We need a small rotary gripper module for laboratory automation: it turns electrically and grips by air. It hangs on the vertical axis of a gantry, picks sample vials, turns them in front of a code reader and unscrews caps. We're a specialist maker selling through dealers, about 1,500 a year. Dealers do the repairs, so worn jaws must come out with ordinary hand tools without disturbing the motor. After a swap, the jaws should stand at the same angle to within a degree. Build cost has to stay under 600 euros, or there's no margin left for the dealer.

Rotation must be endless, with 0.3 N m up to 150 rpm, and 240 rpm at less torque. It must notice lost steps. Two opposed jaws, 5 mm travel each, 25 N per jaw at 6 bar with the work 20 mm below the finger face, and about 5 N at 1.5 bar for thin glass. Supply goes up to 8 bar. Payload is 250 g in any attitude. Each jaw must stand 30 N along the rotation axis, and 30 N sideways on a finger: 50 mm down along the jaw's travel, 23 mm down across it. Customers bolt on their own fingers with M3 screws.

Modules hang side by side at 60 mm pitch, and the heads must turn freely. Keep it under 165 mm high without fingers, 70 mm deep from the mounting face, and 700 g. The gantry's split clamp takes a rear dovetail 30 mm wide, 3 mm deep, 60 degrees, between grooves 41 mm overall. Air comes in 4 mm tube, power is 24 V, and the motor controller and valve sit in the customer's cabinet. Their flat cable comes from the rear and ends in a 31-pole DF9 plug, 4.3 mm between boards, with two M2 screws 26 mm apart. Dry lab, IP20 is enough.

## Design

**Air force into a head that never stops turning**

Endless rotation decides the layout. If the cylinder rides on the head, air must cross through a rotary union, whose seals drag on a 0.3 N m drive and wear. I keep the cylinder still and send only its force across: a tie rod runs down through a hollow motor shaft and works the jaws. No hose or wire reaches the head.

The cylinder could stand beside the motor or on top of it. A 42 mm motor and a 27.5 mm cylinder side by side need 69.5 mm before any wall, which breaks the 60 mm pitch and uses up the 70 mm depth. So everything goes on one axis: jaws, motor, encoder, swivel, cylinder. To save height, the swivel cup sinks into the encoder cap's opening when the piston is down. The connector board stands upright behind the cylinder, facing the customer's cable.

**25 N at the vial**

With the work 20 mm under the finger face, the grip acts about 27 mm below the point where the jaw is driven. The open jaw has 17.5 mm of guide. At friction 0.1 the guide therefore eats 2 × 0.1 × 27.2 / 17.5 = 0.31 of the grip force.

A 12 mm bore with a 6 mm rod pulls 84.8 mm² × 0.6 MPa = 51 N at 6 bar, less about 3 N for seals. An 8 mm piston stroke for 5 mm of jaw gives each jaw 48 / 2 × 1.6 = 38 N, and 38 / 1.31 = 29 N after the guide. A 10 mm bore, even with a 4 mm rod, would end at 22 N.

A wedge is the simpler way to turn the motion, but its sliding face leaves 48 / 2 × (1 / tan 37.7° − 0.1) = 29 N before the guide and 22 N after it. I use two bell cranks instead, with arms of 7.5 and 4.7 mm on 2 mm pins. Their own friction should leave about 25 N. Pulling closes the jaws.

Jaws, cranks, pins and rod end are hardened 42CrMo4, because they slide or bear on small faces. The jaws run in a T-slot in a hard-anodised 6061 guide body, with PTFE-filled lithium grease.

The tie rod turns and the piston does not, so a 625 ball bearing joins them in a cup closed by the piston rod's threaded foot. At 8 bar it sees 65 N pulling and 87 N pushing; I allow it 95 N of thrust. The 4 mm stainless tie rod has one bush, at the head end. Elsewhere it has 0.3 mm of air around it in the shaft, so it can follow a cylinder 0.1 mm off the axis. At its 2.3 mm thread neck, 65 N gives 16 MPa.

**Turning, and where the thrust goes**

A two-phase 42 mm hybrid stepper with a 24 mm stack should give 0.36 N m directly. A 20 mm stack gives 0.3 N m, which leaves nothing for friction. A smaller geared motor would bring backlash and need a hollow gearbox. I buy the wound stator and the rotor parts, and make the shaft and bells, since the shaft needs a 4.6 mm bore and one bearing must take thrust. The air gap is 0.1 mm, so each bell's stator spigot and bearing seat are cut in one holding.

The lower bearing is a flanged 8 × 16 × 5. Gripping pushes the head up, and the flange bears on the bell. Opening pushes it down, and the outer ring bears on the bottom plate: 87 N from the piston, 30 N on a jaw and 15 N from the upper bearing's spring washer, 132 N in all. By the swivel's rule, a quarter of the static rating, that takes a rating of 530 N or more. Common makes of this size have it, and the order must ask for it. The upper bearing floats under a wave washer. A finger load of 30 N at 50 mm down puts 30 × 90 / 31.3 = 86 N on the upper bearing and 116 N on the lower, against that static rating of 530 N. It bends the shaft at the lower bearing with about 60 MPa.

The head clamps on the shaft with a slit hub and one M3 screw. I estimate a hold of 370 N and 1.5 N m. A pin in a keyway sets the angle.

A 500-line encoder gives 2,000 counts, so one lost 1.8° step shows as ten. Its code wheel seats on a flat cut in the same holding as the keyway, which keeps the index at one angle to the jaws in every module.

At standstill the windings lose 2 × 0.9² × 6.6 = 10.7 W, which leaves through the aluminium lower bell, bottom plate and housing. Their temperature has yet to be worked out, and the standstill current cut if it's too high.

**Shapes that 1,500 a year can pay for**

Milling the housing from solid would turn most of a 46 × 60 × 61 mm block into chips. The dovetail, grooves and motor cavity all run straight through, so I extrude it in 6063: about 92 m a year plus saw cuts, with only the ends milled and tapped. Barrel and caps come from extruded profile too, with the sensor slots already in it. Plates, bells, head block and guide body are milled from 6061; shaft and rods are turned in 303 and ground where they run. Only the cover gets a mould, in black PA6-GF30. It has bowed sides, a cable notch and a tongue, and those would cost machining time on every piece.

Motor leads carry 0.9 A and the DF9 contacts 0.5 A, so each lead takes two contacts. The leads rise behind the motor and pass a notch that is open to the rear of the top plate, so nothing is threaded through. The cover's tongue closes it. Two brass posts hold the board and take the cable plug's screws.

**Building it, and taking the head off**

The motor is screwed together through the bottom plate, the encoder is added, and the housing is lowered over both. Cylinder, swivel and tie rod are built on the top plate in the open, where spanners reach, and tried for leaks. This group then drops in, with the tie rod entering the shaft.

The head goes on from below. A 1.5 mm pin through shaft and tie rod holds both while the head is screwed onto the rod; then the pin comes out, and the head is pushed up and clamped. It comes off the same way with the module closed. On the bench, the head block comes off, the crank pins unscrew, rod end and cranks lift out, and the jaws slide out.

**Against the brief**

- Pitch: met. The open jaws sweep a 53.1 mm circle.
- Height: met, at 150.5 mm to the cover's crown. Depth: 62 mm over the air fittings, to be checked again with the check valve.
- Mass: specified at 675 g, from my piece-by-piece sum. That leaves 25 g under the 700 g for the check valve, so it's to be weighed.
- Endless rotation: met. Torque: the 24 mm stack should give 0.3 × 24 / 20 = 0.36 N m, which leaves 0.06 N m for friction. Stator and rotor are to be chosen by their torque curve at 150 rpm and 0.9 A. Speed, and torque at the head: to be tested.
- Lost steps: met, 0.18° a count, once the customer's controller compares counts with steps.
- Jaw travel: met, 5 mm each.
- Grip: to be tested. The 25 N at 6 bar and 5 N at 1.5 bar are estimates without margin and depend on grease; run dry, I expect about 17 N at 6 bar. If it falls short, the bore must grow, and both thrust bearings with it.
- Payload: met at rest at 6 bar with its centre between the fingers, since 2 × 25 × 0.1 = 5 N of friction holds 2.5 N. The rest allows 10 m/s² upward, to be compared with the gantry's. At 1.5 bar it needs rubber-faced fingers.
- Jaw loads: the shaft stands them by calculation, and so does a lower bearing rated at 530 N or more; guide and hub clamp are to be tested. The position is not held under them: between the ends of its travel, only air holds a jaw in place, and across it, 30 N on an open jaw makes 30 × 0.0155 = 0.47 N m, more than the motor's 0.36 N m. Whether the buyer needs it held is still open; that would take a brake and a jaw lock.
- Jaw angle after a swap: key play allows ±0.3°, and the jaw's play in its slot about 0.15° more; to be measured on the first unit.
- Hand-tool service: met by the layout; to be tried on the first unit.
- Dovetail, tube, cable, 24 V and M3 fingers: met, with two M3 holes in each jaw. The encoder also needs 5 V: either the buyer agrees that the customer's controller supplies it, or the connector board needs a regulator, and the cable a 24 V line to feed it.
- Supply up to 8 bar: to be tested; the swivel and the lower bearing are the tightest spots.
- IP20: to be tested with the cable fitted.
- Cost: not costed; pieces and assembly must be priced before release. The extrusions, the bought motor parts, the missing gearbox and the single mould serve it.

Weak spots: the grip is lost if the cylinder is vented, and there is no brake. Holding a vial when the air fails is missed. A falling vial can cut or splash someone, so before release the port that closes the jaws needs a pilot-operated check valve with a hand release, which opens at 1.5 bar and fits the 60 mm pitch and the 23 mm of depth in front of the port. Such a valve, under 25 g with its pilot line, has still to be found, and that line from the other port laid out. The manual asks for a 5/2 valve with two coils, which keeps its grip position when power fails; one whose spring opens the jaws would send air that opens the check valve too. How long the seals then hold 250 g has to be tested. The swivel has only 8 N in hand at 8 bar, so its maker has to confirm the 95 N. On a 15 mm cap with rubber faces, the fingers slip at about 2 × 25 × 0.5 × 0.0075 = 0.19 N m, before the motor stalls, so tight caps need shaped fingers. The model lacks the check valve.

design.py (build123d, millimetres) builds the pieces and their assembly, and ends with product, the parts list, where each made piece names the folder of its shop programs. Its other words: bodies: what moves as one, the first standing still; joins: how the copies of a body hold; joints: a tree, each at 0 in the pose drawn; stops: copies that meet at the end of a range; loops: pins that close a linkage; cables: drawn only; order: each copy with the way it comes from, and how far; show: about six seconds of the product at work; stands: false if it is held, hung or bolted down; mounted: what a wall, door or bench holds; along: threaded on before the wire is fixed; yearly: how many are made in a year; spec: the ratings, loads, sizes and flows of such a product; drives: what moves each axis; tools: tool points with their payload. Part 1 of 2:

FILE: design.py
"""Rotary gripper module: a hollow-shaft stepper turns the head without limit, and an air
cylinder that stands still works the two jaws through a swivel, a tie rod and two bell cranks."""
import functools
import math

from build123d import *


# ---- Shop sizes
LEAD_IN = 0.3                                   # chamfer on bores, spigots and shaft ends
SEAL_ANGLE = 20                                 # every edge that a seal passes has a cone of this slope
PLAY = 0.04                                     # running and locating fits, taken off the shaft
PRESS = 0.02                                    # a dowel is this much tight or loose in its reamed hole
BOND = 0.02                                     # play of a bonded seat
PITCH = {2: 0.4, 2.5: 0.45, 3: 0.5, 4: 0.7, 5: 0.8, 18: 0.75}
CLEARANCE = {2: 2.4, 2.5: 2.9, 3: 3.4, 4: 4.5}
SUNK_HEAD, SUNK_LENGTH, COUNTERSINK = 5.5, 8, 6.3   # ISO 14581 M3 x 8, flush in an ISO 15065 countersink
M4_COUNTERSINK = 8.96                           # for ISO 10642

# ---- Housing and plates
WIDTH, REAR, FRONT, BOW, BOW_R, CORNER_R = 46, -33, 23, 4, 67, 1
HOUSING_H, PLATE_T = 61, 2.5
REGISTER_H, REGISTER_CUT, REGISTER_SEAT_H = 1, 0.2, 1.3     # milled seats put both plates on one axis
PLATE_SCREWS = [(x, side * 19.4) for x in (20.6, -25.5) for side in (1, -1)]
PLATE_THREAD = 7
# The mount is a split clamp with side screws, on a 60 degree dovetail between two grooves. These run out through
# the bottom plate, so the module is lowered into the slack clamp until it hangs by its top plate
DOVETAIL_W, DOVETAIL_DEPTH, DOVETAIL_ANGLE, GROOVES_W = 30, 3, 60, 41
HOOK_WAY, HOOK_WAY_Y, HOOK_WAY_R = (3.3, 8), 17, 1.5    # depth and width of the two ways in the bottom plate
MOTOR_GAP, WALL, BAY_W, DUCT_W, REGISTER_REAR = 0.3, 2.3, 32, 22, -26.5
LEAD_WAY_DEPTH, LEAD_WAY_R = 8.2, 3.5           # open to the rear of the top plate, and closed there by the cover's tongue
SHAFT_GAP_D, RING_RELIEF_H, RING_PROUD = 11, 0.4, 0.1

# ---- Cover, carrier and board
COVER_DEPTH, COVER_H, COVER_CROWN, COVER_WALL, COVER_EDGE_R = 17.5, 47.3, 1, 1.8, 0.6
COVER_PAD_Z, COVER_GAP = 43, 0.2                # the screws clamp the pads, and the rim stays free
SIDE_INSET, SIDE_INSET_MID, REAR_LEAN, FRONT_LEAN, DRAFT = 1.8, 0.6, 0.9, 0.6, 1.5
NOTCH_W, NOTCH_X = 32, -27.6
NOTCH_Z, RIB_Y, RIB_T, RIB_X, RIB_Z = 27, 17.9, 1.2, -20.5, 35
COVER_SCREW_X, COVER_SCREW_Y, COVER_SEAT_Z, COVER_BORE, COVER_PAD_W = -20.8, 10, 45, 6, 9.4
CARRIER_T, CARRIER_W, CARRIER_FOOT_Y = 5, 34, 8
CARRIER_WINDOW, CARRIER_WINDOW_R, CARRIER_THREAD = (21, 22), 4, 7
BOARD_W, BOARD_H, BOARD_T, BOARD_R, BOARD_Z, BOARD_HOLE = 35, 28, 1.6, 1, 24, 2.2
MODULE_SOCKET, MODULE_SOCKET_AT = (20.6, 4.6, 4.3), (0, 8)          # Hirose DF9, 31 poles, 4.3 between the boards
# Two posts hold the board, and take the M2 screws of the cable's plug, whose heads and ears clear the cover's notch by 0.4
POST_X, POST_HEX, POST_H, POST_SCREW, POST_THREAD, POST_STUD, POST_STUD_THREAD = 13, 3.5, MODULE_SOCKET[2], 2, 2.6, 6, 4.8
MOTOR_SOCKET, MOTOR_PLUG, MOTOR_SOCKET_X = (11.9, 6, 5.5), (9.8, 6.8, 4.3), 7     # JST PH
ENCODER_SOCKET, ENCODER_PLUG, ENCODER_SOCKET_X = (13.2, 4, 4.2), (11.2, 5.7, 3), -7.5  # JST GH
SOCKET_EDGE, SOCKET_BACK, PLUG_GRIP = 1, 1, 0.04    # mouth inside the board's edge; wall behind the plug

# ---- Cylinder: compact type, bore 12, M4 on a 16 square, M5 ports
CAP_W, BARREL_W, CAP_H, BARREL_H, BORE, ROD_D, STROKE = 27.5, 27, 10.5, 24, 12, 6, 8
FLANK_RUN, FLANK_DROP, FLANK_R = 4.3, 2, 15
SLOT_MOUTH, SLOT_W, SLOT_LIP, SLOT_FLOOR = 5.3, 6.2, 1, 8.5         # for size 8 proximity switches
TIE_HOLES, MOUNT_HOLES = [(8, -8), (-8, 8)], [(8, 8), (-8, -8)]
RECESS_D, RECESS_H, MOUNT_BORE, MOUNT_BORE_H, TIE_BORE, TIE_BORE_H = 9, 2.1, 6, 3.5, 8.6, 5.7
PORT_Y, PORT_Z, PORT_THREAD, AIR_HOLE, AIR_BORE, AIR_SLOT = 2, 6, 4.5, 1.5, 7.5, (2, 0.8)
TIE_HEAD, TIE_HEAD_H, TIE_LENGTH, TIE_THREAD, TIE_SOCKET, TIE_SOCKET_H = 7.6, 5.5, 35.5, 10, 5.5, 3
TIE_PILOT, TIE_PILOT_H = 5.7, 3.8
SPIGOT_H, PILOT_D, PILOT_H = 3, 12.5, 1
CAP_SEAL, CAP_SEAL_D, CAP_SEAL_H = (13, 1), 15, 0.75    # face seals, squeezed by a quarter, which pass no edge
BUSH_D, BUSH_GRIP, BUSH_H, BUSH_LEAD_IN, LAND_D, LAND_H = 10.5, 0.04, 3, 0.2, 6.3, 0.7
LEDGE_HOLE, LEDGE_GAP = 9.5, 0.2                # a ledge of the top plate shuts the bush in against the air on the rod seal
ROD_SEAL_D, ROD_SEAL_H, ROD_GROOVE_W, LIP_SQUEEZE = 9, 2, 2.3, 0.2              # lip seal 6 x 9 x 2
PISTON_GROOVE, PISTON_SEAL_W, PISTON_GROOVE_W, PISTON_SQUEEZE = 8, 1.4, 1.7, 0.3    # piston seal 12 x 8 x 1.4
BORE_MOUTH, ROD_SEAL_MOUTH, ROD_TIP = 12.9, 9.6, 5.2    # the cones begin clear of the free lips, 12.6, 9.4 and 5.6
GUIDE_RING_GROOVE, GUIDE_RING_W, GUIDE_RING_SLIT = 10, 1.6, 0.5     # keeps the piston 0.13 off the bore
PISTON_D, PISTON_H, PISTON_LAND, PISTON_THREAD, DRIVER_SLOT = 11.7, 6, 0.9, 8.6, (1, 0.8)
MAGNET_D, MAGNET_H, CUSHION_D, CUSHION_T, PISTON_NOSE_H, ROD_STUD = 11, 2, 10, 1, 7, 7.5
# Push-in elbow, M5 for 4 mm tube
ELBOW_WASHER, ELBOW_HEX, ELBOW_HEX_H, ELBOW_THREAD, ELBOW_BORE = (8.4, 0.8), 7, 5.4, 3.5, 2
ELBOW_COLLAR, ELBOW_BEND_Z, ELBOW_NECK, ELBOW_BEND_R = (8.2, 1.6), 10.5, 6.2, 3.2
ELBOW_SOCKET, ELBOW_SOCKET_FROM, ELBOW_SOCKET_TO, ELBOW_RING, TUBE_D = 8.6, 4.8, 11.6, (9.6, 1.6), 4
ELBOW_SLEEVE, ELBOW_RING_GAP, ELBOW_RIB, ELBOW_SEAT, ELBOW_SQUEEZE, LOWER_ELBOW_TURN = 5.6, 0.8, 0.8, 6, 0.2, 5
ELBOW_STEP, ELBOW_FERRULE = (7.8, 2), (8.2, 0.6)        # the socket's narrower foot, and the plated band at its mouth

# ---- Swivel and tie rod
# The swivel carries the cylinder's whole force: 65 N pulling and 87 N pushing at 8 bar.
SWIVEL_BEARING = (5, 16, 5, 8.4)                # 625: bore, outside, width, inner ring; C0 380 N or more, so 95 N of thrust
CUP_D, CUP_H, CUP_FLOOR, CUP_HOLE, CUP_THREAD, CUP_FLATS, CUP_FLATS_H = 20, 9, 1, 13.5, 18, 19, 3.5
CUP_RELIEF, CUP_CLEAR = (18.2, 1.2), 0.5        # thread relief; gap under the top plate with the jaws shut
PLUG_RELIEF_H, SCREW_ROOM, BOSS_D, BOSS_H, BOSS_FLATS = 0.4, (8, 2.1), 8.8, 2.5, 7
SWIVEL_SCREW_L, SWIVEL_FLANGE, SWIVEL_THREAD = 5, (6.9, 0.7), 5.6       # ISO 7380-2 M3
# The tie rod has two supports only, the bush at the head and the swivel, so that it follows a cylinder 0.1 off the axis.
TIE_ROD_D, TIE_ROD_STUD, TIE_ROD_COLLAR, TIE_ROD_BUSH, ROD_WAY_D = 4, 4.5, (7.5, 1), (5.5, 4), 5
HOLD_HOLE, Z_HOLD_HOLE = 1.6, 34                # a pin through shaft and tie rod holds both while the head is screwed on or off

# ---- Motor: NEMA 17 face, M3 on a 31 square, pilot 22
MOTOR_W, MOTOR_DIAGONAL, MOTOR_HOLES, MOTOR_PILOT, MOTOR_PILOT_H, MOTOR_SCREW_L = 42, 50, 31, 22, 2, 40
MAIN_BEARING = (8, 16, 5, 10.6)                 # 688: bore, outside, width, inner ring
BEARING_FLANGE, FLANGE_ROOM_D = (18, 1.1), 18.4     # F688, the lower one
# Each bell's spigot and bearing seat are cut in one holding. The plays of spigot, seat and rotor take 0.03 of the 0.1 air gap.
LOWER_BELL_H, STACK_H, UPPER_BELL_H, BELL_LID, BELL_SPIGOT, SPIGOT_PLAY = 5.5, 24, 7.5, 1.5, 1.5, 0.02
COIL_ROOM_D, COIL_ROOM_H, RING_SHOULDER_D, BELL_HOLE, LEAD_NOTCH_W = 38, 4.2, 13.6, 10.6, 14
ENCODER_D, ENCODER_PILOT, HUB_ROOM_D = 41, (39.2, 0.5), 16
STATOR_BORE, POLES, POLE_W, SHOE_T, SHOE_GAP, YOKE_R, POLE_TEETH, TOOTH_H = 26, 8, 3.6, 1.3, 1.6, 17.7, 6, 0.7
COIL_FROM, COIL_TO, COIL_T, FORMER_T, FORMER_D, FORMER_H = 14.6, 17.2, 2.8, 0.6, 37.2, 3.8
LEAD_BOARD = (7.5, 13, 1.2)
ROTOR_D, ROTOR_TEETH, ROTOR_BORE, ROTOR_CUP_H, ROTOR_MAGNET_D, ROTOR_MAGNET_H = 25.8, 50, 10, 9, 22, 2
SHAFT_BORE, COLLAR_D, COLLAR_H, BEARING_GRIP, BUSH_SEAT_H = 4.6, 12, 2, 0.006, 6.6
# The head's keyway and the code wheel's flat are cut in one holding, so the index stands at the same angle to the jaws in every module.
KEYWAY_L, DISC_FLAT = 2.5, 3.5
WAVE_WASHER = (12, 15.8, 0.7)
DISC_D, DISC_T, DISC_Z, DISC_HUB_D, DISC_GAP, DISC_SCREW_Z, DISC_SCREW_L = 30, 0.3, 3.6, 14, 0.4, 1.8, 3
READER_FROM, READER_W, READER_R, READER_H, READER_SLOT = 10.8, 24, 3, 7.7, 1.3
ENCODER_SCREWS, ENCODER_WALL, ENCODER_LID, ENCODER_HOLE = [(-14.5, 10), (-14.5, -10)], 0.8, 1.5, 21.6

# ---- Head
HEAD_GAP = 22                                   # guide body to bottom plate
GUIDE_L, GUIDE_W, GUIDE_H, GUIDE_R, GUIDE_Z = 46, 20, 12, 0.6, 2
JAW_W, JAW_H, JAW_FLANGE, JAW_FOOT, JAW_NECK, JAW_OUT, JAW_STROKE = 14, 8, 3.5, 1.5, 9.2, 25.6, 5
JAW_GAP = 1                                     # the piston stops before the jaws meet; the user's fingers set the width gripped
FINGER_HOLES, NECK_GAP = (3.3, 9.8), 0.2        # M3 for the fingers, from the jaw's outer end; their screws go 7 deep at most
SLIDE_PLAY = 0.07                               # in the T-slot, of which hard anodising takes 0.025
JAW_SLOT_H, JAW_RELIEF, JAW_LEAD_IN = 4, 1.3, 0.5
BLOCK_D, BLOCK_W, BLOCK_H, BLOCK_SLOPE, BLOCK_CREST, BLOCK_R = 44, 15, 11, 15, 9.5, 0.5
HEAD_SCREWS = [(x, y) for x in (5, -5) for y in (11.7, -11.7)]
HEAD_SEAT_Z, HEAD_BORE = 8, 4.1
HUB_D, HUB_H, HUB_FLOOR, NOSE_D = 14.6, 21.2, 11.5, 10
# The hub is a slit clamp. Its M3 screw at 1 N m grips the shaft with 370 N and 1.5 N m, against 117 N and 0.7 N m
CLAMP_END, CLAMP_SCREW_AT, CLAMP_SCREW_L, CLAMP_SLIT = 9.3, (6.2, 17.6), 14, 1.5
CROSS_SLIT, CROSS_SLIT_Z = 1, 13                                            # frees the clamp's jaws from the block
KEY_D, KEY_L, KEY_Z = 2, 5, 12.9                                            # a dowel that clocks the head in the shaft's keyway
DOWELS, DOWEL_D, DOWEL_L, DOWEL_HOLE_H = [(5, 17), (5, -17)], 2.5, 6, 3.2
# Bell cranks: 8 mm at the rod give 5 mm at each jaw
CRANK_T, CRANK_HUB, CRANK_BALL, CRANK_NECK, CRANK_FILLET, CRANK_NOSE = 5, 4.6, 3, 1.6, 1.1, 1
ROD_ARM, PIVOT_Y, PIVOT_Z, PIVOT_D, PIVOT_L, PIVOT_NOSE = 7.5, 9.2, 11.2, 2, 16.5, (1.4, 0.8)
PIVOT_SCREW, PIVOT_SCREW_L, PIVOT_SCREW_CHAMFER, PIVOT_THREAD, PIVOT_SOCKET, PIVOT_PILOT = 2.5, 3, 0.25, 3.8, (1.3, 1.2), (1.35, 1.6)
CRANK_BORE = 2.06                               # reamed before hardening, too small to grind
CRANK_SLOT, CRANK_ROOM, ROD_END_ROOM = (5.1, 36), (20, 2.5), (12.6, 10.5)
ROD_END_W, ROD_END_WEB, ROD_END_FOOT, ROD_END_HEAD, ROD_END_THREAD = 7.2, 1, 3, 9, 5.3
CRANK_ASIDE = 2.3                               # jaws and unpinned cranks are drawn out so far to let the rod end in

# ---- Levels, with the piston down and the jaws open
Z_BLOCK = GUIDE_Z + GUIDE_H
Z_BOTTOM = Z_BLOCK + HEAD_GAP
Z_HOUSING = Z_BOTTOM + PLATE_T
Z_TOP = Z_HOUSING + HOUSING_H + PLATE_T
Z_MOTOR = Z_HOUSING + REGISTER_H
Z_STATOR = Z_MOTOR + LOWER_BELL_H
Z_UPPER_BELL = Z_STATOR + STACK_H
ENCODER_FLOOR = UPPER_BELL_H - ENCODER_PILOT[1]
Z_ENCODER = Z_UPPER_BELL + ENCODER_FLOOR
Z_LOWER_BEARING = Z_MOTOR - MOTOR_PILOT_H
Z_UPPER_BEARING = Z_ENCODER - BELL_LID - WAVE_WASHER[2] - MAIN_BEARING[2]
Z_ROTOR = Z_STATOR + STACK_H / 2 - ROTOR_MAGNET_H / 2 - ROTOR_CUP_H
Z_SHAFT = Z_BLOCK + HUB_FLOOR + 0.3
Z_DISC = Z_ENCODER + DISC_GAP
DISC_HUB_H = DISC_Z + DISC_T
Z_SHAFT_END = Z_DISC + DISC_HUB_H
Z_UNDER_TOP = Z_TOP - PLATE_T - REGISTER_H
Z_CUP = Z_UNDER_TOP - CUP_CLEAR - STROKE - CUP_H
Z_SWIVEL = Z_CUP + CUP_FLOOR
Z_ROD = Z_SWIVEL + SWIVEL_BEARING[2]
Z_BARREL = Z_TOP + CAP_H
Z_UPPER_CAP = Z_BARREL + BARREL_H
Z_PISTON = Z_BARREL + SPIGOT_H + CUSHION_T
Z_ROD_END = PIVOT_Z - STROKE / 2
Z_TIE_ROD = Z_ROD_END + ROD_END_HEAD
JAW_ARM = ROD_ARM * JAW_STROKE / STROKE
SWING = math.degrees(math.asin(STROKE / 2 / ROD_ARM))
JAW_IN = JAW_STROKE + JAW_GAP / 2
JAW_L = JAW_OUT - JAW_IN
JAW_SLOT_Y = PIVOT_Y + JAW_STROKE / 2 - JAW_IN
FINGER_POINTS = [(0, JAW_L - y) for y in FINGER_HOLES]
MOTOR_POINTS = [(x * MOTOR_HOLES / 2, y * MOTOR_HOLES / 2) for x in (1, -1) for y in (1, -1)]
COVER_SCREWS = [(COVER_SCREW_X, side * COVER_SCREW_Y) for side in (1, -1)]
CARRIER_SCREWS = [(COVER_SCREW_X, side * CARRIER_FOOT_Y) for side in (1, -1)]
BOARD_POSTS = [(side * POST_X, MODULE_SOCKET_AT[1]) for side in (1, -1)]
CARRIER_H = COVER_PAD_Z + COVER_GAP
ROD_WAY_H = BUSH_H + ROD_GROOVE_W + LAND_H
PILOT_SEAT_H = PILOT_H + LEDGE_GAP
SHAFT_L = Z_SHAFT_END - Z_SHAFT
TIE_ROD_L = Z_SWIVEL - Z_TIE_ROD
ROD_L = Z_PISTON - Z_ROD
PLUG_H = CUP_H - CUP_FLOOR - SWIVEL_BEARING[2]
CUP_SEAT = PLUG_H + CUP_RELIEF[1]
JOURNAL_L = SWIVEL_BEARING[2] - 2 * RING_PROUD
PISTON_GROOVES = [(PISTON_GROOVE, PISTON_LAND), (GUIDE_RING_GROOVE, PISTON_H - PISTON_LAND - PISTON_GROOVE_W)]
NOSE_H = Z_LOWER_BEARING - Z_BLOCK
GUIDE_ROOF = JAW_H - GUIDE_Z + SLIDE_PLAY / 2
PIVOT_HOLE_H = PIVOT_L + 0.5

UP, DOWN = (Align.CENTER, Align.CENTER, Align.MIN), (Align.CENTER, Align.CENTER, Align.MAX)
CUT = Mode.SUBTRACT


# ---- Outlines: corners as (x, y, radius), counter-clockwise
def both_sides(half):
    """The corners on the +y side, followed by their mirror images."""
    return half + [(x, -y, r) for x, y, r in reversed(half) if y]


def outline(corners):
    with BuildSketch() as sketch:
        Polygon(*[c[:2] for c in corners], align=None)
        for x, y, r in corners:
            if r:
                fillet(sketch.vertices().sort_by_distance((x, y, 0))[0], r)
    return sketch.sketch


def plate_corners():
    return [(FRONT + 2 * BOW, 0, BOW_R), (FRONT, WIDTH / 2, CORNER_R), (REAR, WIDTH / 2, CORNER_R)]


def housing_corners():
    root, undercut = REAR + DOVETAIL_DEPTH, DOVETAIL_DEPTH / math.tan(math.radians(DOVETAIL_ANGLE))
    return both_sides(plate_corners() + [(REAR, GROOVES_W / 2, 0.5), (root, GROOVES_W / 2, 0.5),
                                         (root, DOVETAIL_W / 2 - undercut, 0.5), (REAR, DOVETAIL_W / 2, 0.5)])


def motor_corners(gap=0.0, r=2):
    side, bevel = MOTOR_W / 2 + gap, (MOTOR_DIAGONAL / 2 + gap) * math.sqrt(2)
    return [(side, bevel - side, r), (bevel - side, side, r), (side - bevel, side, r), (-side, bevel - side, r)]


def cavity_corners():
    _, shoulder, haunch, _ = motor_corners(MOTOR_GAP)
    bevel, nose, bay = shoulder[0] + shoulder[1], FRONT + BOW - WALL, REAR + DOVETAIL_DEPTH + WALL
    return both_sides([(nose + 1, 0, 50), (FRONT, bevel - FRONT, 2), shoulder, haunch, (BAY_W / 2 - bevel, BAY_W / 2, 2),
                       (bay, BAY_W / 2, 2), (bay, DUCT_W / 2, 1), (REAR + WALL, DUCT_W / 2, 2)])


def register_corners(play=PLAY):
    """A plate's register, or without play its seat in the housing."""
    *front, (x, y, r) = motor_corners(MOTOR_GAP + REGISTER_CUT - play, 3)
    return both_sides(front + [(REGISTER_REAR, y - x + REGISTER_REAR, r)])


def cylinder_corners(width):
    """Port face toward +x, a sensor slot in each of the other three."""
    h = width / 2
    slot = [(SLOT_MOUTH / 2, h, 0.4), (SLOT_MOUTH / 2, h - SLOT_LIP, 0.4), (SLOT_W / 2, h - SLOT_LIP - 0.5, 0.4), (SLOT_W / 2, SLOT_FLOOR, 0.5)]
    front = [(h, h - FLANK_DROP, 0.6), (h - FLANK_RUN, h, FLANK_R)] + slot
    return both_sides(front + [(-x, y, r) for x, y, r in reversed(front)] + [(-y, x, r) for x, y, r in slot])


def rear_notch(depth, width, r, y=0.0, grow=0.0):
    """A notch in a plate's rear edge; its outer corners lie beyond the plate."""
    with BuildSketch() as sketch, Locations((REAR + depth + grow, y)):
        RectangleRounded(depth + r + 0.2 + 2 * grow, width + 2 * grow, r + grow, align=(Align.MAX, Align.CENTER))
    return sketch.sketch


def lead_way(grow=0.0):
    return rear_notch(LEAD_WAY_DEPTH, DUCT_W, LEAD_WAY_R, grow=grow)


def hook_ways():
    return [rear_notch(*HOOK_WAY, HOOK_WAY_R, side * HOOK_WAY_Y) for side in (1, -1)]


def reader_way(play=PLAY):
    """The reader's seat in the upper bell, open to the rear; without play, the reader's own front and sides."""
    with BuildSketch() as sketch, Locations((-READER_FROM, 0)):
        RectangleRounded(MOTOR_W / 2, READER_W + play, READER_R, align=(Align.MAX, Align.CENTER))
    return sketch.sketch


def keyway_outline():
    """In the plane y = 0, open at the shaft's end."""
    with BuildSketch(Plane.XZ) as sketch:
        SlotOverall(2 * KEYWAY_L, KEY_D + PLAY, rotation=90)
    return sketch.sketch


def hub_outline():
    with BuildSketch() as sketch:
        Circle(HUB_D / 2)
        Rectangle(HUB_D, CLAMP_END, align=(Align.CENTER, Align.MIN))
        fillet(sketch.vertices().group_by(Axis.Y)[-1], BLOCK_R)
    return sketch.sketch


def block_outline():
    with BuildSketch() as sketch:
        Circle(BLOCK_D / 2)
        Rectangle(BLOCK_W, 2 * BLOCK_D, mode=Mode.INTERSECT)
        fillet(sketch.vertices(), BLOCK_R)
    return sketch.sketch


def guide_outline():
    with BuildSketch() as sketch:
        RectangleRounded(GUIDE_W, GUIDE_L, GUIDE_R)
    return sketch.sketch


def jaw_corners(stock=0.0, r=0.0):
    """The inner end leads into the T-slot."""
    half = [(JAW_W / 2 - JAW_LEAD_IN, 0, r), (JAW_W / 2 + stock, JAW_LEAD_IN + stock, r), (JAW_W / 2 + stock, JAW_L, r)]
    return half + [(-x, y, r) for x, y, r in reversed(half)]


def crank_room(length, grow=0.0):
    with BuildSketch() as sketch:
        SlotOverall(length + 2 * grow, CRANK_SLOT[0] + 2 * grow, rotation=90)
    return sketch.sketch


def crank_outline():
    """Pivot at the origin, the rod's arm toward -x, the jaw's arm toward -y."""
    with BuildSketch() as sketch:
        Circle(CRANK_HUB / 2)
        Rectangle(ROD_ARM, CRANK_NECK, align=(Align.MAX, Align.CENTER))
        Rectangle(CRANK_NECK, JAW_ARM, align=(Align.CENTER, Align.MAX))
        with Locations((-ROD_ARM, 0), (0, -JAW_ARM)):
            Circle((CRANK_BALL - PLAY) / 2)
        fillet([v for v in sketch.vertices() if abs(min(abs(v.X), abs(v.Y)) - CRANK_NECK / 2) < 1e-4], CRANK_FILLET)
        with Locations((-ROD_ARM - CRANK_NOSE, 0)):
            Rectangle(CRANK_BALL, 2 * CRANK_BALL, align=(Align.MAX, Align.CENTER), mode=CUT)
    return sketch.sketch


def twelve_point():
    """Corners of the tie screw's socket: two hexagons, 30 degrees apart."""
    radii = [TIE_SOCKET / 2 / math.cos(math.radians(a)) for a in (30, 15)]
    return [(radii[k % 2] * math.cos(k * math.pi / 12), radii[k % 2] * math.sin(k * math.pi / 12)) for k in range(24)]


# ---- Features, each added to the part that is being built
def level(z):
    return Plane.XY.offset(z)


def underside(z):
    """Looks down; x and y keep their meaning on patterns that are symmetric about the x axis."""
    return Plane((0, 0, z), x_dir=(1, 0, 0), z_dir=(0, 0, -1))


def holes(face, points, d, depth, lead_in=0.0):
    with Locations(face), Locations(*points):
        Cylinder(d / 2, depth, align=DOWN, mode=CUT)
        if lead_in:
            Cone(d / 2, d / 2 + lead_in, lead_in, align=DOWN, mode=CUT)


def bore(face, d, depth, lead_in=0.0):
    holes(face, [(0, 0)], d, depth, lead_in)


def cone_length(large, small):
    return (large - small) / 2 / math.tan(math.radians(SEAL_ANGLE))


def seal_cone(face, mouth, d):
    with Locations(face):
        Cone(d / 2, mouth / 2, cone_length(mouth, d), align=DOWN, mode=CUT)


def slot_mouth(face, sketch):
    """Chamfers a slot; the sketch is the slot's outline grown by the lead-in."""
    extrude(face * sketch, -LEAD_IN, taper=45, mode=CUT)


def hold_hole(z):
    with Locations(Plane.YZ), Locations((0, z)):
        Cylinder(HOLD_HOLE / 2, COLLAR_D, mode=CUT)


def drilled_depth(d, depth):
    return depth + 2 * PITCH[d]


def tapped_holes(face, points, d, depth):
    holes(face, points, d, depth)
    holes(face, points, d - PITCH[d], drilled_depth(d, depth))


def countersunk_holes(face, points, depth):
    holes(face, points, CLEARANCE[3], depth, (COUNTERSINK - CLEARANCE[3]) / 2)


def spigot(face, d, height, lead_in=LEAD_IN):
    with Locations(face):
        Cylinder(d / 2, height - lead_in, align=UP)
        with Locations((0, 0, height - lead_in)):
            Cone(d / 2, d / 2 - lead_in, lead_in, align=UP)


def relief(d):
    """Width and diameter of the run-out groove under an outside thread."""
    return 2 * PITCH[d], round(d - 1.4 * PITCH[d], 1)


def stud(face, d, length):
    width, neck = relief(d)
    with Locations(face):
        Cylinder(neck / 2, width, align=UP)
    spigot(face.offset(width), d, length - width, 0.4)


def spanner_flats(z, across, height):
    with Locations(level(z)), PolarLocations(across / 2, 2):
        Box(across, 2 * across, height, align=(Align.MIN, Align.CENTER, Align.MIN), mode=CUT)


def port(z):
    face = Plane((CAP_W / 2, PORT_Y, z), x_dir=(0, 1, 0), z_dir=(1, 0, 0))
    tapped_holes(face, [(0, 0)], 5, PORT_THREAD)
    bore(face, AIR_HOLE, CAP_W / 2 - PORT_Y)


def air_slot(face):
    """Lets the air round the cushion when the piston rests on this cap."""
    with Locations(face):
        Box(2 * BORE, *AIR_SLOT, align=DOWN, mode=CUT)


# ---- Housing
def make_housing():
    with BuildPart() as housing:
        extrude(outline(housing_corners()), HOUSING_H)
        extrude(outline(cavity_corners()), HOUSING_H, mode=CUT)
        for end in (underside(0), level(HOUSING_H)):
            extrude(end * outline(register_corners(0)), -REGISTER_SEAT_H, mode=CUT)
            tapped_holes(end, PLATE_SCREWS, 3, PLATE_THREAD)
    return housing.part


def plate_blank(way):
    """The outer face lies at z = 0, and the register that enters the housing points along way."""
    extrude(outline(both_sides(plate_corners())), PLATE_T, dir=(0, 0, way))
    register = extrude(outline(register_corners()), PLATE_T + REGISTER_H, dir=(0, 0, way))
    chamfer(register.edges().group_by(Axis.Z)[-(way > 0)], LEAD_IN)


def make_bottom_plate():
    inside = level(PLATE_T + REGISTER_H)
    with BuildPart() as plate:
        plate_blank(1)
        bore(inside, MOTOR_PILOT, MOTOR_PILOT_H, LEAD_IN)       # its floor backs the lower bearing's outer ring
        bore(inside, RING_SHOULDER_D, MOTOR_PILOT_H + RING_RELIEF_H)
        bore(inside, SHAFT_GAP_D, PLATE_T + REGISTER_H)
        countersunk_holes(underside(0), PLATE_SCREWS + MOTOR_POINTS, PLATE_T + REGISTER_H)
        for way in hook_ways():
            extrude(way, PLATE_T, mode=CUT)
    return plate.part


def make_top_plate():
    thick = PLATE_T + REGISTER_H
    with BuildPart() as plate:
        plate_blank(-1)
        bore(level(0), PILOT_D, PILOT_SEAT_H, LEAD_IN)          # centres the cylinder, and its floor backs the rod bush
        bore(level(0), LEDGE_HOLE, thick)
        holes(underside(-thick), [(x, -y) for x, y in MOUNT_HOLES], CLEARANCE[4], thick, (M4_COUNTERSINK - CLEARANCE[4]) / 2)
        countersunk_holes(level(0), PLATE_SCREWS, thick)
        countersunk_holes(underside(-thick), CARRIER_SCREWS, thick)
        extrude(lead_way(), -thick, mode=CUT)
        slot_mouth(level(0), lead_way(LEAD_IN))                 # spares the leads
    return plate.part


# ---- Cover and connector board
@functools.cache
def cover_body(wall=0.0):
    """The cover's outside, or with wall the room in it: bowed sides, a crowned top, leaning faces."""
    half, top = WIDTH / 2 - wall, COVER_H - wall
    rear, front = REAR + wall, REAR + COVER_DEPTH - wall
    with BuildPart() as body:
        with BuildSketch(Plane.YZ):
            with BuildLine():
                for side in (1, -1):
                    ThreePointArc((side * half, 0), (side * (half - SIDE_INSET_MID), top / 2), (side * (half - SIDE_INSET), top))
                ThreePointArc((half - SIDE_INSET, top), (0, top + COVER_CROWN), (SIDE_INSET - half, top))
                Line((-half, 0), (half, 0))
            make_face()
        extrude(amount=REAR)
        with BuildSketch(Plane.XZ):
            Polygon((rear, 0), (front, 0), (front - FRONT_LEAN, top + 2 * COVER_CROWN), (rear + REAR_LEAN, top + 2 * COVER_CROWN), align=None)
        extrude(amount=WIDTH, both=True, mode=Mode.INTERSECT)
        fillet([e for e in body.edges() if e.center().Z > 1], COVER_EDGE_R)
    return body.part


@functools.cache
def cover_ribs():
    """Screw pads, the rim of the cable notch and two ribs that straddle the carrier"""
    with BuildPart() as ribs:
        with BuildSketch(level(COVER_PAD_Z)):
            with Locations(*COVER_SCREWS):
                Rectangle(COVER_DEPTH, COVER_PAD_W)
            with Locations((NOTCH_X + COVER_WALL, 0)):
                Rectangle(COVER_DEPTH, NOTCH_W + 2 * COVER_WALL, align=(Align.MAX, Align.CENTER))
        extrude(amount=COVER_H - COVER_PAD_Z + COVER_CROWN, taper=-DRAFT)
        with BuildSketch(level(RIB_Z)), Locations((RIB_X, RIB_Y), (RIB_X, -RIB_Y)):
            Rectangle(COVER_DEPTH, RIB_T, align=(Align.MIN, Align.CENTER))
        extrude(amount=COVER_H - RIB_Z, taper=-DRAFT / 2)
    return ribs.part


@functools.cache
def cover_openings():
    """The notch for the flat cable and its plug, and the seats of the two screws."""
    rise = COVER_H + 2 * COVER_CROWN
    with BuildPart() as openings:
        with BuildSketch(level(rise)), Locations((NOTCH_X, 0)):
            RectangleRounded(COVER_DEPTH, NOTCH_W, 1, align=(Align.MAX, Align.CENTER))
        extrude(amount=NOTCH_Z - rise, taper=DRAFT)
        with BuildSketch(level(COVER_SEAT_Z)), Locations(*COVER_SCREWS):
            Circle(COVER_BORE / 2)
        extrude(amount=rise - COVER_SEAT_Z, taper=-DRAFT)
        with BuildSketch(level(COVER_PAD_Z)), Locations(*COVER_SCREWS):
            Circle(CLEARANCE[2.5] / 2)
        extrude(amount=COVER_SEAT_Z - COVER_PAD_Z, taper=-DRAFT)
    return openings.part


@functools.cache
def cover_room():
    with BuildPart() as room:
        add(cover_body(COVER_WALL))
        add(cover_ribs(), mode=CUT)
    return room.part


@functools.cache
def cover_tongue():
    """Closes the way for the leads at the top plate's rear edge"""
    with BuildPart() as tongue:
        with BuildSketch(underside(0)), Locations((REAR, 0)):
            Rectangle(COVER_WALL, DUCT_W - 2 * COVER_GAP, align=(Align.MIN, Align.CENTER))
        extrude(amount=PLATE_T, taper=DRAFT)
    return tongue.part


def make_cover():
    with BuildPart() as cover:
        add(cover_body())
        add(cover_room(), mode=CUT)
        add(cover_tongue())
        add(cover_openings(), mode=CUT)
    return cover.part


def make_board_carrier():
    back = Plane((-CARRIER_T / 2, 0, BOARD_Z), x_dir=(0, -1, 0), z_dir=(-1, 0, 0))
    with BuildPart() as carrier:
        Box(CARRIER_T, CARRIER_W, CARRIER_H, align=UP)
        with BuildSketch(Plane.YZ), Locations((0, CARRIER_H / 2)):
            RectangleRounded(*CARRIER_WINDOW, CARRIER_WINDOW_R)
        extrude(amount=CARRIER_T, both=True, mode=CUT)
        holes(back, BOARD_POSTS, POST_SCREW, CARRIER_T)
        tapped_holes(level(CARRIER_H), [(0, y) for _, y in COVER_SCREWS], 2.5, CARRIER_THREAD)
        tapped_holes(underside(0), [(0, y) for _, y in CARRIER_SCREWS], 3, CARRIER_THREAD)
    return carrier.part


def make_connector_board():
    with BuildPart() as board:
        with BuildSketch():
            RectangleRounded(BOARD_W, BOARD_H, BOARD_R)
        extrude(amount=BOARD_T)
        holes(level(BOARD_T), BOARD_POSTS, BOARD_HOLE, BOARD_T)
    return board.part


def make_board_post():
    with BuildPart() as post:
        with BuildSketch():
            RegularPolygon(POST_HEX / 2, 6, major_radius=False, rotation=30)
        extrude(amount=POST_H)
        spigot(underside(0), POST_SCREW, POST_STUD)
        tapped_holes(level(POST_H), [(0, 0)], POST_SCREW, POST_THREAD)
    return post.part


def make_module_socket():
    length, width, height = MODULE_SOCKET
    with BuildPart() as socket:
        Box(length, width, height, align=UP)
        with BuildSketch(level(height)):
            Trapezoid(length - 1.4, width - 1.2, 75)            # keyed by its D shape
            Rectangle(length - 4.4, 1.2, mode=CUT)
        extrude(amount=SOCKET_BACK - height, mode=CUT)
    return socket.part


def make_socket(size, plug):
    """Side entry, its mouth at y = 0 looking toward -y, with a way for the plug's key."""
    mouth = (Align.CENTER, Align.MIN, Align.CENTER)
    with BuildPart() as socket:
        with Locations((0, 0, size[2] / 2)):
            Box(*size, align=mouth)
            Box(plug[0] - PLUG_GRIP, size[1] - SOCKET_BACK, plug[2], align=mouth, mode=CUT)
        with Locations((0, 0, size[2])):
            Box(plug[0] / 3, size[1] - SOCKET_BACK, size[2], align=mouth, mode=CUT)
    return socket.part


def make_plug(size, plug):
    with BuildPart() as body, Locations((0, size[1] - SOCKET_BACK, size[2] / 2)):
        Box(*plug, align=(Align.CENTER, Align.MAX, Align.CENTER))
        Box(plug[0] / 3, plug[1], size[2] / 2, align=(Align.CENTER, Align.MAX, Align.MIN))
    return body.part


# ---- Cylinder
def make_cylinder_barrel():
    with BuildPart() as barrel:
        extrude(outline(cylinder_corners(BARREL_W)), BARREL_H)
        holes(level(BARREL_H), TIE_HOLES + MOUNT_HOLES, CLEARANCE[4], BARREL_H)
        for end in (underside(0), level(BARREL_H)):
            bore(end, CAP_SEAL_D, CAP_SEAL_H)
            bore(end, BORE, BARREL_H / 2)
            seal_cone(end.offset(-CAP_SEAL_H), BORE_MOUTH, BORE)
    return barrel.part


def make_lower_cap():
    foot, crown = underside(-PILOT_H), level(CAP_H + SPIGOT_H)
    with BuildPart() as cap:
        extrude(outline(cylinder_corners(CAP_W)), CAP_H)
        spigot(level(CAP_H), BORE - PLAY, SPIGOT_H)
        spigot(underside(0), PILOT_D - PLAY, PILOT_H)
        holes(level(CAP_H), TIE_HOLES + MOUNT_HOLES, 4, CAP_H)
        bore(foot, BUSH_D, BUSH_H, LEAD_IN)
        bore(foot, ROD_SEAL_D, BUSH_H + ROD_GROOVE_W)
        seal_cone(foot.offset(-BUSH_H), ROD_SEAL_MOUTH, ROD_SEAL_D)
        bore(foot, LAND_D, CAP_H)
        bore(crown, AIR_BORE, CAP_H + SPIGOT_H + PILOT_H - ROD_WAY_H)
        air_slot(crown)
        port(PORT_Z)
    return cap.part


def make_upper_cap():
    top = level(CAP_H)
    with BuildPart() as cap:
        extrude(outline(cylinder_corners(CAP_W)), CAP_H)
        spigot(underside(0), BORE - PLAY, SPIGOT_H)
        bore(top, RECESS_D, RECESS_H, LEAD_IN)                  # centring recess 9 H9
        holes(top, TIE_HOLES, TIE_BORE, TIE_BORE_H)
        holes(top, TIE_HOLES, CLEARANCE[4], CAP_H)
        holes(top, MOUNT_HOLES, MOUNT_BORE, MOUNT_BORE_H, LEAD_IN / 2)
        holes(top, MOUNT_HOLES, 4, CAP_H)
        bore(underside(-SPIGOT_H), AIR_BORE, SPIGOT_H + CAP_H - PORT_Z + AIR_HOLE)
        air_slot(underside(-SPIGOT_H))
        port(CAP_H - PORT_Z)
    return cap.part


def make_tie_screw():
    with BuildPart() as screw:
        spigot(level(0), TIE_HEAD, TIE_HEAD_H, 0.2)
        spigot(underside(0), 4, TIE_LENGTH, 0.4)
        bore(level(TIE_HEAD_H), TIE_PILOT, TIE_PILOT_H)
        with BuildSketch(level(TIE_HEAD_H)):
            Polygon(*twelve_point(), align=None)
        extrude(amount=-TIE_SOCKET_H, mode=CUT)
    return screw.part


def make_piston():
    top = PISTON_H + PISTON_NOSE_H
    with BuildPart() as piston:
        for face in (level(PISTON_H / 2), underside(PISTON_H / 2)):
            spigot(face, PISTON_D, PISTON_H / 2)
        for root, z in PISTON_GROOVES:
            with BuildSketch(level(z)):
                Circle(BORE / 2)
                Circle(root / 2, mode=CUT)
            extrude(amount=PISTON_GROOVE_W, mode=CUT)
        spigot(level(PISTON_H), ROD_D - PLAY, PISTON_NOSE_H, 0.2)
        tapped_holes(underside(0), [(0, 0)], 4, PISTON_THREAD)
        with Locations(level(top)):
            Box(PISTON_D, *DRIVER_SLOT, align=DOWN, mode=CUT)
    return piston.part


def make_guide_ring():
    with BuildPart() as ring:
        add(make_ring(GUIDE_RING_GROOVE, BORE - PLAY, GUIDE_RING_W))
        Box(BORE, GUIDE_RING_SLIT, GUIDE_RING_W, align=(Align.MIN, Align.CENTER, Align.MIN), mode=CUT)
    return ring.part


def make_piston_rod():      # its foot closes the swivel cup and clamps the bearing's outer ring; the seal meets no flat
    cone = cone_length(ROD_D - PLAY, ROD_TIP)
    with BuildPart() as rod:
        for face in (level(PLUG_H / 2), underside(PLUG_H / 2)):
            spigot(face, CUP_THREAD, PLUG_H / 2, 0.5)
        spigot(level(PLUG_H), BOSS_D, BOSS_H)
        spanner_flats(PLUG_H, BOSS_FLATS, BOSS_H)
        Cylinder((ROD_D - PLAY) / 2, ROD_L - cone, align=UP)
        with Locations(level(ROD_L)):
            Cone((ROD_D - PLAY) / 2, ROD_TIP / 2, cone, align=DOWN)
        stud(level(ROD_L), 4, ROD_STUD)
        bore(underside(0), CUP_HOLE, PLUG_RELIEF_H)
        bore(underside(0), *SCREW_ROOM)
    return rod.part


def make_rod_bush():
    with BuildPart() as bush:
        spigot(level(0), BUSH_D + BUSH_GRIP, BUSH_H, BUSH_LEAD_IN)
        bore(level(BUSH_H), ROD_D, BUSH_H)
        bore(underside(0), ROD_D, BUSH_H, LEAD_IN)
    return bush.part


def make_piston_seal():     # free size; its waist keeps the friction low
    inner, outer = PISTON_GROOVE / 2, BORE / 2 + PISTON_SQUEEZE
    with BuildPart() as seal:
        with BuildSketch(Plane.XZ), Locations((inner + PISTON_SEAL_W / 2, 0), (outer - PISTON_SEAL_W / 2, 0)):
            Circle(PISTON_SEAL_W / 2)
        revolve(axis=Axis.Z)
    return seal.part


def make_rod_seal():    # free size; its lips look toward the air
    inner, outer, lip = ROD_D / 2, ROD_SEAL_D / 2, 0.5
    with BuildPart() as seal:
        with BuildSketch(Plane.XZ):
            Polygon((inner + 0.1, 0), (outer - 0.1, 0), (outer + LIP_SQUEEZE, ROD_SEAL_H), (outer + LIP_SQUEEZE - lip, ROD_SEAL_H),
                    ((inner + outer) / 2, ROD_SEAL_H / 2), (inner - LIP_SQUEEZE + lip, ROD_SEAL_H), (inner - LIP_SQUEEZE, ROD_SEAL_H), align=None)
        revolve(axis=Axis.Z)
    return seal.part


def make_swivel_cup():
    top = level(CUP_H)
    with BuildPart() as cup:
        Cylinder(CUP_D / 2, CUP_H, align=UP)
        bore(top, CUP_THREAD, CUP_SEAT)
        bore(top.offset(CUP_RELIEF[1] - CUP_SEAT), *CUP_RELIEF)
        bore(top.offset(-CUP_SEAT), SWIVEL_BEARING[1], CUP_H - CUP_FLOOR - CUP_SEAT, LEAD_IN)
        bore(top, CUP_HOLE, CUP_H)
        spanner_flats(0, CUP_FLATS, CUP_FLATS_H)
    return cup.part


def make_tie_rod():     # its collar backs the swivel's inner ring
    with BuildPart() as rod:
        spigot(underside(TIE_ROD_L), TIE_ROD_D - PLAY, TIE_ROD_L, 0.15)
        stud(underside(0), 3, TIE_ROD_STUD)
        with Locations(level(TIE_ROD_L)):
            Cylinder(TIE_ROD_COLLAR[0] / 2, TIE_ROD_COLLAR[1], align=DOWN)
        spigot(level(TIE_ROD_L), SWIVEL_BEARING[0], JOURNAL_L)
        tapped_holes(level(TIE_ROD_L + JOURNAL_L), [(0, 0)], 3, SWIVEL_THREAD)
        hold_hole(Z_HOLD_HOLE - Z_TIE_ROD)
    return rod.part


def make_tie_rod_bush():
    with BuildPart() as bush:
        spigot(level(0), *TIE_ROD_BUSH, 0.15)
        bore(level(TIE_ROD_BUSH[1]), TIE_ROD_D, TIE_ROD_BUSH[1], LEAD_IN)
    return bush.part


def make_elbow_stud():
    middle, corners = (ELBOW_WASHER[1] + ELBOW_HEX_H) / 2, ELBOW_HEX + 1.2
    with BuildPart() as fitting:
        for face in (level(middle), underside(middle)):
            spigot(face, corners, ELBOW_HEX_H - middle, 0.7)
        with BuildSketch():
            RegularPolygon(ELBOW_HEX / 2, 6, major_radius=False, rotation=20)
        extrude(amount=ELBOW_HEX_H, mode=Mode.INTERSECT)
        Cylinder(ELBOW_SEAT / 2, ELBOW_WASHER[1], align=UP)
        spigot(underside(0), 5, ELBOW_THREAD, 0.4)
        bore(level(ELBOW_HEX_H), ELBOW_BORE, ELBOW_HEX_H + ELBOW_THREAD)
    return fitting.part


def make_elbow_body():
    mouth = Plane((ELBOW_SOCKET_TO, 0, ELBOW_BEND_Z), z_dir=(1, 0, 0))
    with BuildPart() as elbow:
        with BuildLine(Plane.XZ) as way:
            FilletPolyline((0, ELBOW_HEX_H), (0, ELBOW_BEND_Z), (ELBOW_SOCKET_TO, ELBOW_BEND_Z), radius=ELBOW_BEND_R)
        with BuildSketch(level(ELBOW_HEX_H)):
            Circle(ELBOW_NECK / 2)
            with Locations((-ELBOW_NECK / 2, 0)):
                Rectangle(ELBOW_RIB, ELBOW_RIB)
        sweep(path=way.line)
        spigot(level(ELBOW_HEX_H), *ELBOW_COLLAR, 0.5)
        spigot(mouth.reverse(), ELBOW_STEP[0], ELBOW_SOCKET_TO - ELBOW_SOCKET_FROM, 0.4)
        spigot(mouth.reverse(), ELBOW_SOCKET, ELBOW_SOCKET_TO - ELBOW_SOCKET_FROM - ELBOW_STEP[1], 0.4)
        bore(mouth, ELBOW_SOCKET + 1, ELBOW_FERRULE[1])
        with BuildSketch(level(ELBOW_HEX_H)):
            Circle(ELBOW_BORE / 2)
        sweep(path=way.line, mode=CUT)
        bore(mouth, TUBE_D, ELBOW_SOCKET_TO - ELBOW_BEND_R)
        bore(mouth, ELBOW_SLEEVE, TUBE_D)
        bore(mouth.offset(2 * ELBOW_RING_GAP - TUBE_D), ELBOW_SLEEVE + 1, 2 * ELBOW_RING_GAP)    # room for the ring's barb
    return elbow.part


def make_release_ring():
    with BuildPart() as release:
        with Locations(level(ELBOW_RING_GAP)):
            Cylinder(ELBOW_RING[0] / 2, ELBOW_RING[1], align=UP)
            fillet(release.edges().filter_by(GeomType.CIRCLE), 0.5)
            Cylinder(ELBOW_SLEEVE / 2, TUBE_D, align=DOWN)
        spigot(underside(2 * ELBOW_RING_GAP - TUBE_D), ELBOW_SLEEVE + 1, ELBOW_RING_GAP)
        bore(level(ELBOW_RING_GAP + ELBOW_RING[1]), TUBE_D, 2 * TUBE_D, 0.4)
    return release.part


# ---- Motor and encoder
def coil_room(face):
    """The ring that the coil ends stand in, and the spigot that centres the bell in the stator's bore."""
    bore(face, COIL_ROOM_D, COIL_ROOM_H)
    spigot(face.offset(-COIL_ROOM_H), STATOR_BORE - SPIGOT_PLAY, COIL_ROOM_H + BELL_SPIGOT)


def make_lower_bell():
    foot = underside(-MOTOR_PILOT_H)
    with BuildPart() as bell:
        extrude(outline(both_sides(motor_corners())), LOWER_BELL_H)
        coil_room(level(LOWER_BELL_H))
        spigot(underside(0), MOTOR_PILOT - PLAY, MOTOR_PILOT_H - RING_PROUD)   # ends short of the bearing, whose flange the plate backs
        bore(foot, FLANGE_ROOM_D, BEARING_FLANGE[1])
        bore(foot.offset(-BEARING_FLANGE[1]), MAIN_BEARING[1] + BOND, 2 * LOWER_BELL_H, LEAD_IN)
        holes(level(LOWER_BELL_H), MOTOR_POINTS, CLEARANCE[3], LOWER_BELL_H)
    return bell.part


def make_upper_bell():
    top = level(UPPER_BELL_H)
    with BuildPart() as bell:
        extrude(outline(both_sides(motor_corners())), ENCODER_FLOOR)
        with Locations(top):
            Cylinder(ENCODER_PILOT[0] / 2, ENCODER_PILOT[1], align=DOWN)
        bore(top, HUB_ROOM_D, ENCODER_PILOT[1])
        extrude(top * reader_way(), -ENCODER_PILOT[1], mode=CUT)    # the reader slides in here, up to the shoulder
        with Locations((-MOTOR_W / 2, 0)):
            Box(MOTOR_W - STATOR_BORE, LEAD_NOTCH_W, COIL_ROOM_H, align=UP, mode=CUT)
        coil_room(underside(0))
        bore(underside(-BELL_SPIGOT), MAIN_BEARING[1], BELL_SPIGOT + ENCODER_FLOOR - BELL_LID, LEAD_IN)
        bore(level(ENCODER_FLOOR), BELL_HOLE, BELL_LID)
        holes(top, MOTOR_POINTS, 3, UPPER_BELL_H)
        holes(top, ENCODER_SCREWS, 2, UPPER_BELL_H - COIL_ROOM_H)
    return bell.part

def make_hollow_shaft():
    seat, width = MAIN_BEARING[0] + BEARING_GRIP, MAIN_BEARING[2]
    collar = Z_ROTOR - Z_SHAFT
    with BuildPart() as shaft:
        with Locations(level(collar)):
            Cylinder(COLLAR_D / 2, COLLAR_H, align=DOWN)
        for d, z in ((ROTOR_BORE - BOND, Z_UPPER_BEARING), (seat, Z_UPPER_BEARING + width)):
            with Locations(level(collar)):
                Cylinder(d / 2, z - Z_ROTOR, align=UP)
        for d, z in ((ROTOR_BORE - BOND, Z_LOWER_BEARING + width), (seat, Z_LOWER_BEARING)):
            with Locations(level(collar)):
                Cylinder(d / 2, Z_ROTOR - z, align=DOWN)
        spigot(level(collar), MAIN_BEARING[0] - PLAY / 2, SHAFT_L - collar)
        spigot(underside(collar), MAIN_BEARING[0] - PLAY / 2, collar)
        bore(level(SHAFT_L), SHAFT_BORE, SHAFT_L, LEAD_IN)
        bore(underside(0), TIE_ROD_BUSH[0], BUSH_SEAT_H, 0.2)
        extrude(keyway_outline(), COLLAR_D, dir=(0, -1, 0), mode=CUT)
        with Locations((0, -DISC_FLAT, SHAFT_L)):       # the code wheel stops where this flat ends
            Box(COLLAR_D, DISC_FLAT, DISC_HUB_H, align=(Align.CENTER, Align.MAX, Align.MAX), mode=CUT)
        hold_hole(Z_HOLD_HOLE - Z_SHAFT)
    return shaft.part


def make_stator():
    step = 360 / ROTOR_TEETH
    with BuildSketch() as room:
        RegularPolygon(YOKE_R, POLES, major_radius=False, rotation=180 / POLES)
        Circle(STATOR_BORE / 2 + SHOE_T, mode=CUT)
        with PolarLocations(YOKE_R, POLES):
            Rectangle(YOKE_R, POLE_W, mode=CUT)
        Circle(STATOR_BORE / 2)
        with PolarLocations(STATOR_BORE / 2, POLES, start_angle=180 / POLES):
            Rectangle(3 * SHOE_T, SHOE_GAP)
        for k in range(POLE_TEETH - 1):
            with PolarLocations(STATOR_BORE / 2, POLES, start_angle=(k + 1 - POLE_TEETH / 2) * step):
                Rectangle(2 * TOOTH_H, math.radians(step) * STATOR_BORE / 4)
    with BuildPart() as stator:
        extrude(outline(both_sides(motor_corners())), STACK_H)
        extrude(room.sketch, STACK_H, mode=CUT)
        holes(level(STACK_H), MOTOR_POINTS, CLEARANCE[3], STACK_H)
    return stator.part


def make_stator_coil():
    with BuildPart() as coil:
        with BuildSketch(Plane.YZ.offset(COIL_FROM)):
            RectangleRounded(POLE_W + 2 * COIL_T, STACK_H + 2 * (FORMER_T + COIL_T), COIL_T)
            Rectangle(POLE_W, STACK_H + 2 * FORMER_T, mode=CUT)
        extrude(amount=COIL_TO - COIL_FROM)
    return coil.part


def make_coil_former():
    inner = (Align.MIN, Align.CENTER, Align.MIN)
    with BuildPart() as former:
        Cylinder(FORMER_D / 2, FORMER_H, align=UP)
        bore(level(FORMER_H), FORMER_D - 2 * FORMER_T, FORMER_H)
        with PolarLocations(COIL_FROM - FORMER_T, POLES):
            Box(FORMER_D / 2 - COIL_FROM + FORMER_T / 2, POLE_W, FORMER_T, align=inner)
            Box(FORMER_T, POLE_W + 2 * COIL_T, FORMER_H, align=inner)
    return former.part


def make_lead_board():
    with BuildPart() as board, Locations((-FORMER_D / 2, 0)):
        Box(*LEAD_BOARD, align=(Align.MAX, Align.CENTER, Align.MIN))
    return board.part


def make_rotor_cup():
    with BuildPart() as cup:
        with BuildSketch():
            Circle(ROTOR_D / 2)
            with PolarLocations(ROTOR_D / 2, ROTOR_TEETH):
                Rectangle(2 * TOOTH_H, math.pi * ROTOR_D / ROTOR_TEETH * 0.6, mode=CUT)
            Circle(ROTOR_BORE / 2, mode=CUT)
        extrude(amount=ROTOR_CUP_H)
    return cup.part


def make_encoder_disc():
    with BuildPart() as disc:
        Cylinder(DISC_HUB_D / 2, DISC_HUB_H, align=UP)
        with Locations(level(DISC_Z)):
            Cylinder(DISC_D / 2, DISC_T, align=UP)
        with BuildSketch():
            Circle(MAIN_BEARING[0] / 2)
            with Locations((0, -DISC_FLAT - PLAY / 2)):
                Rectangle(DISC_HUB_D, DISC_FLAT, align=(Align.CENTER, Align.MAX), mode=CUT)
        extrude(amount=DISC_HUB_H, mode=CUT)
        bore(Plane((0, -DISC_HUB_D / 2, DISC_SCREW_Z), z_dir=(0, -1, 0)), 2, DISC_HUB_D / 2)
    return disc.part


def make_encoder_reader():
    with BuildPart() as reader:
        with BuildSketch():
            Circle(ENCODER_PILOT[0] / 2)
            add(reader_way(0), mode=Mode.INTERSECT)
        extrude(amount=READER_H)
        bore(level(DISC_GAP + DISC_Z + (DISC_T + READER_SLOT) / 2), DISC_D + 1, READER_SLOT)
        holes(level(READER_H), ENCODER_SCREWS, CLEARANCE[2], READER_H)
    return reader.part


def make_encoder_cap():
    top = level(READER_H + ENCODER_LID)
    with BuildPart() as cap:
        spigot(level(0), ENCODER_D, READER_H + ENCODER_LID)
        bore(underside(0), ENCODER_D - 2 * ENCODER_WALL, READER_H)
        bore(top, ENCODER_HOLE, ENCODER_LID)
        holes(top, ENCODER_SCREWS, CLEARANCE[2], ENCODER_LID)
        with Locations((-ENCODER_D / 2, 0)):
            Box(ENCODER_D / 4, READER_W / 2, READER_H - 1, align=UP, mode=CUT)     # way for the lead
    return cap.part


# ---- Head
def make_head_block():
    drop = (BLOCK_D / 2 - BLOCK_CREST) * math.tan(math.radians(BLOCK_SLOPE))
    with BuildPart() as block:
        extrude(block_outline(), BLOCK_H)
        with BuildSketch(Plane.YZ):
            Polygon((BLOCK_CREST, BLOCK_H), (BLOCK_D / 2, BLOCK_H - drop), (BLOCK_D / 2, BLOCK_H), align=None)
            mirror(about=Plane.YZ)
        extrude(amount=BLOCK_W, both=True, mode=CUT)
        hub = extrude(level(BLOCK_H) * hub_outline(), HUB_H - BLOCK_H)
        chamfer(hub.edges().group_by(Axis.Z)[-1], LEAD_IN)
        spigot(level(HUB_H), NOSE_D, NOSE_H - HUB_H, 0.1)       # bears on the lower bearing's inner ring
        bore(level(NOSE_H), MAIN_BEARING[0], NOSE_H - HUB_FLOOR, LEAD_IN)
        bore(level(NOSE_H), ROD_WAY_D, NOSE_H)
        with Locations(level(CROSS_SLIT_Z)):
            Box(BLOCK_W, BLOCK_D, CROSS_SLIT, align=(Align.CENTER, Align.MIN, Align.MIN), mode=CUT)
            Box(CLAMP_SLIT, BLOCK_D, NOSE_H, align=(Align.CENTER, Align.MIN, Align.MIN), mode=CUT)
        clamp = Plane((-HUB_D / 2, *CLAMP_SCREW_AT), z_dir=(-1, 0, 0))
        bore(clamp, CLEARANCE[3], HUB_D / 2)
        bore(clamp, 3, HUB_D)
        bore(Plane((0, -HUB_D / 2, KEY_Z), z_dir=(0, -1, 0)), KEY_D - PRESS, KEY_L)
        for length, depth in (CRANK_ROOM, ROD_END_ROOM):
            extrude(crank_room(length), depth, mode=CUT)
        slot_mouth(underside(0), crank_room(CRANK_ROOM[0], LEAD_IN))
        holes(level(BLOCK_H), HEAD_SCREWS, HEAD_BORE, BLOCK_H - HEAD_SEAT_Z)
        holes(level(BLOCK_H), HEAD_SCREWS, CLEARANCE[2], BLOCK_H)
        holes(underside(0), DOWELS, DOWEL_D + PRESS, DOWEL_HOLE_H, 0.2)
    return block.part


def make_guide_body():
    with BuildPart() as guide:
        extrude(guide_outline(), GUIDE_H)
        chamfer(guide.edges().group_by(Axis.Z)[-1], LEAD_IN)
        with BuildSketch(Plane.XZ), Locations((0, GUIDE_ROOF)):       # the jaws' T-slot
            Rectangle(JAW_W + SLIDE_PLAY, JAW_FLANGE + SLIDE_PLAY, align=(Align.CENTER, Align.MAX))
            Rectangle(JAW_NECK + 2 * NECK_GAP, GUIDE_ROOF, align=(Align.CENTER, Align.MAX))
        extrude(amount=GUIDE_L, both=True, mode=CUT)
        extrude(crank_room(CRANK_SLOT[1]), GUIDE_H, mode=CUT)
        slot_mouth(level(GUIDE_H), crank_room(CRANK_SLOT[1], LEAD_IN))
        holes(level(GUIDE_H), HEAD_SCREWS, 2, GUIDE_H - GUIDE_ROOF)
        holes(level(GUIDE_H), DOWELS, DOWEL_D - PRESS, DOWEL_HOLE_H, 0.2)
        back = Plane((-GUIDE_W / 2, 0, PIVOT_Z - GUIDE_Z), x_dir=(0, 1, 0), z_dir=(-1, 0, 0))
        pivots = [(PIVOT_Y, 0), (-PIVOT_Y, 0)]      # the pins are screwed in from the rear
        holes(back, pivots, PIVOT_D + PRESS, PIVOT_HOLE_H)
        holes(back, pivots, PIVOT_SCREW, PIVOT_THREAD)
    return guide.part


def make_jaw():
    """Its inner end lies at y = 0, its finger face at z = 0."""
    with BuildPart() as jaw:
        extrude(outline(jaw_corners()), JAW_H)
        with BuildSketch(Plane.YZ):
            Polygon((0, JAW_H - JAW_RELIEF), (JAW_RELIEF, JAW_H), (0, JAW_H), align=None)
        extrude(amount=JAW_W, both=True, mode=CUT)
        with Locations(level(JAW_FOOT)), PolarLocations(JAW_NECK / 2, 2):
            Box(JAW_W, 3 * JAW_L, JAW_H - JAW_FLANGE - JAW_FOOT, align=(Align.MIN, Align.CENTER, Align.MIN), mode=CUT)
        with Locations((0, JAW_SLOT_Y, JAW_H)):
            Box(JAW_W, CRANK_BALL, JAW_SLOT_H, align=DOWN, mode=CUT)
        chamfer(jaw.edges(Select.LAST).filter_by(Axis.X).group_by(Axis.Z)[-1], LEAD_IN)     # clears the crank's neck
        holes(level(JAW_H), FINGER_POINTS, 3, JAW_H, LEAD_IN)
    return jaw.part
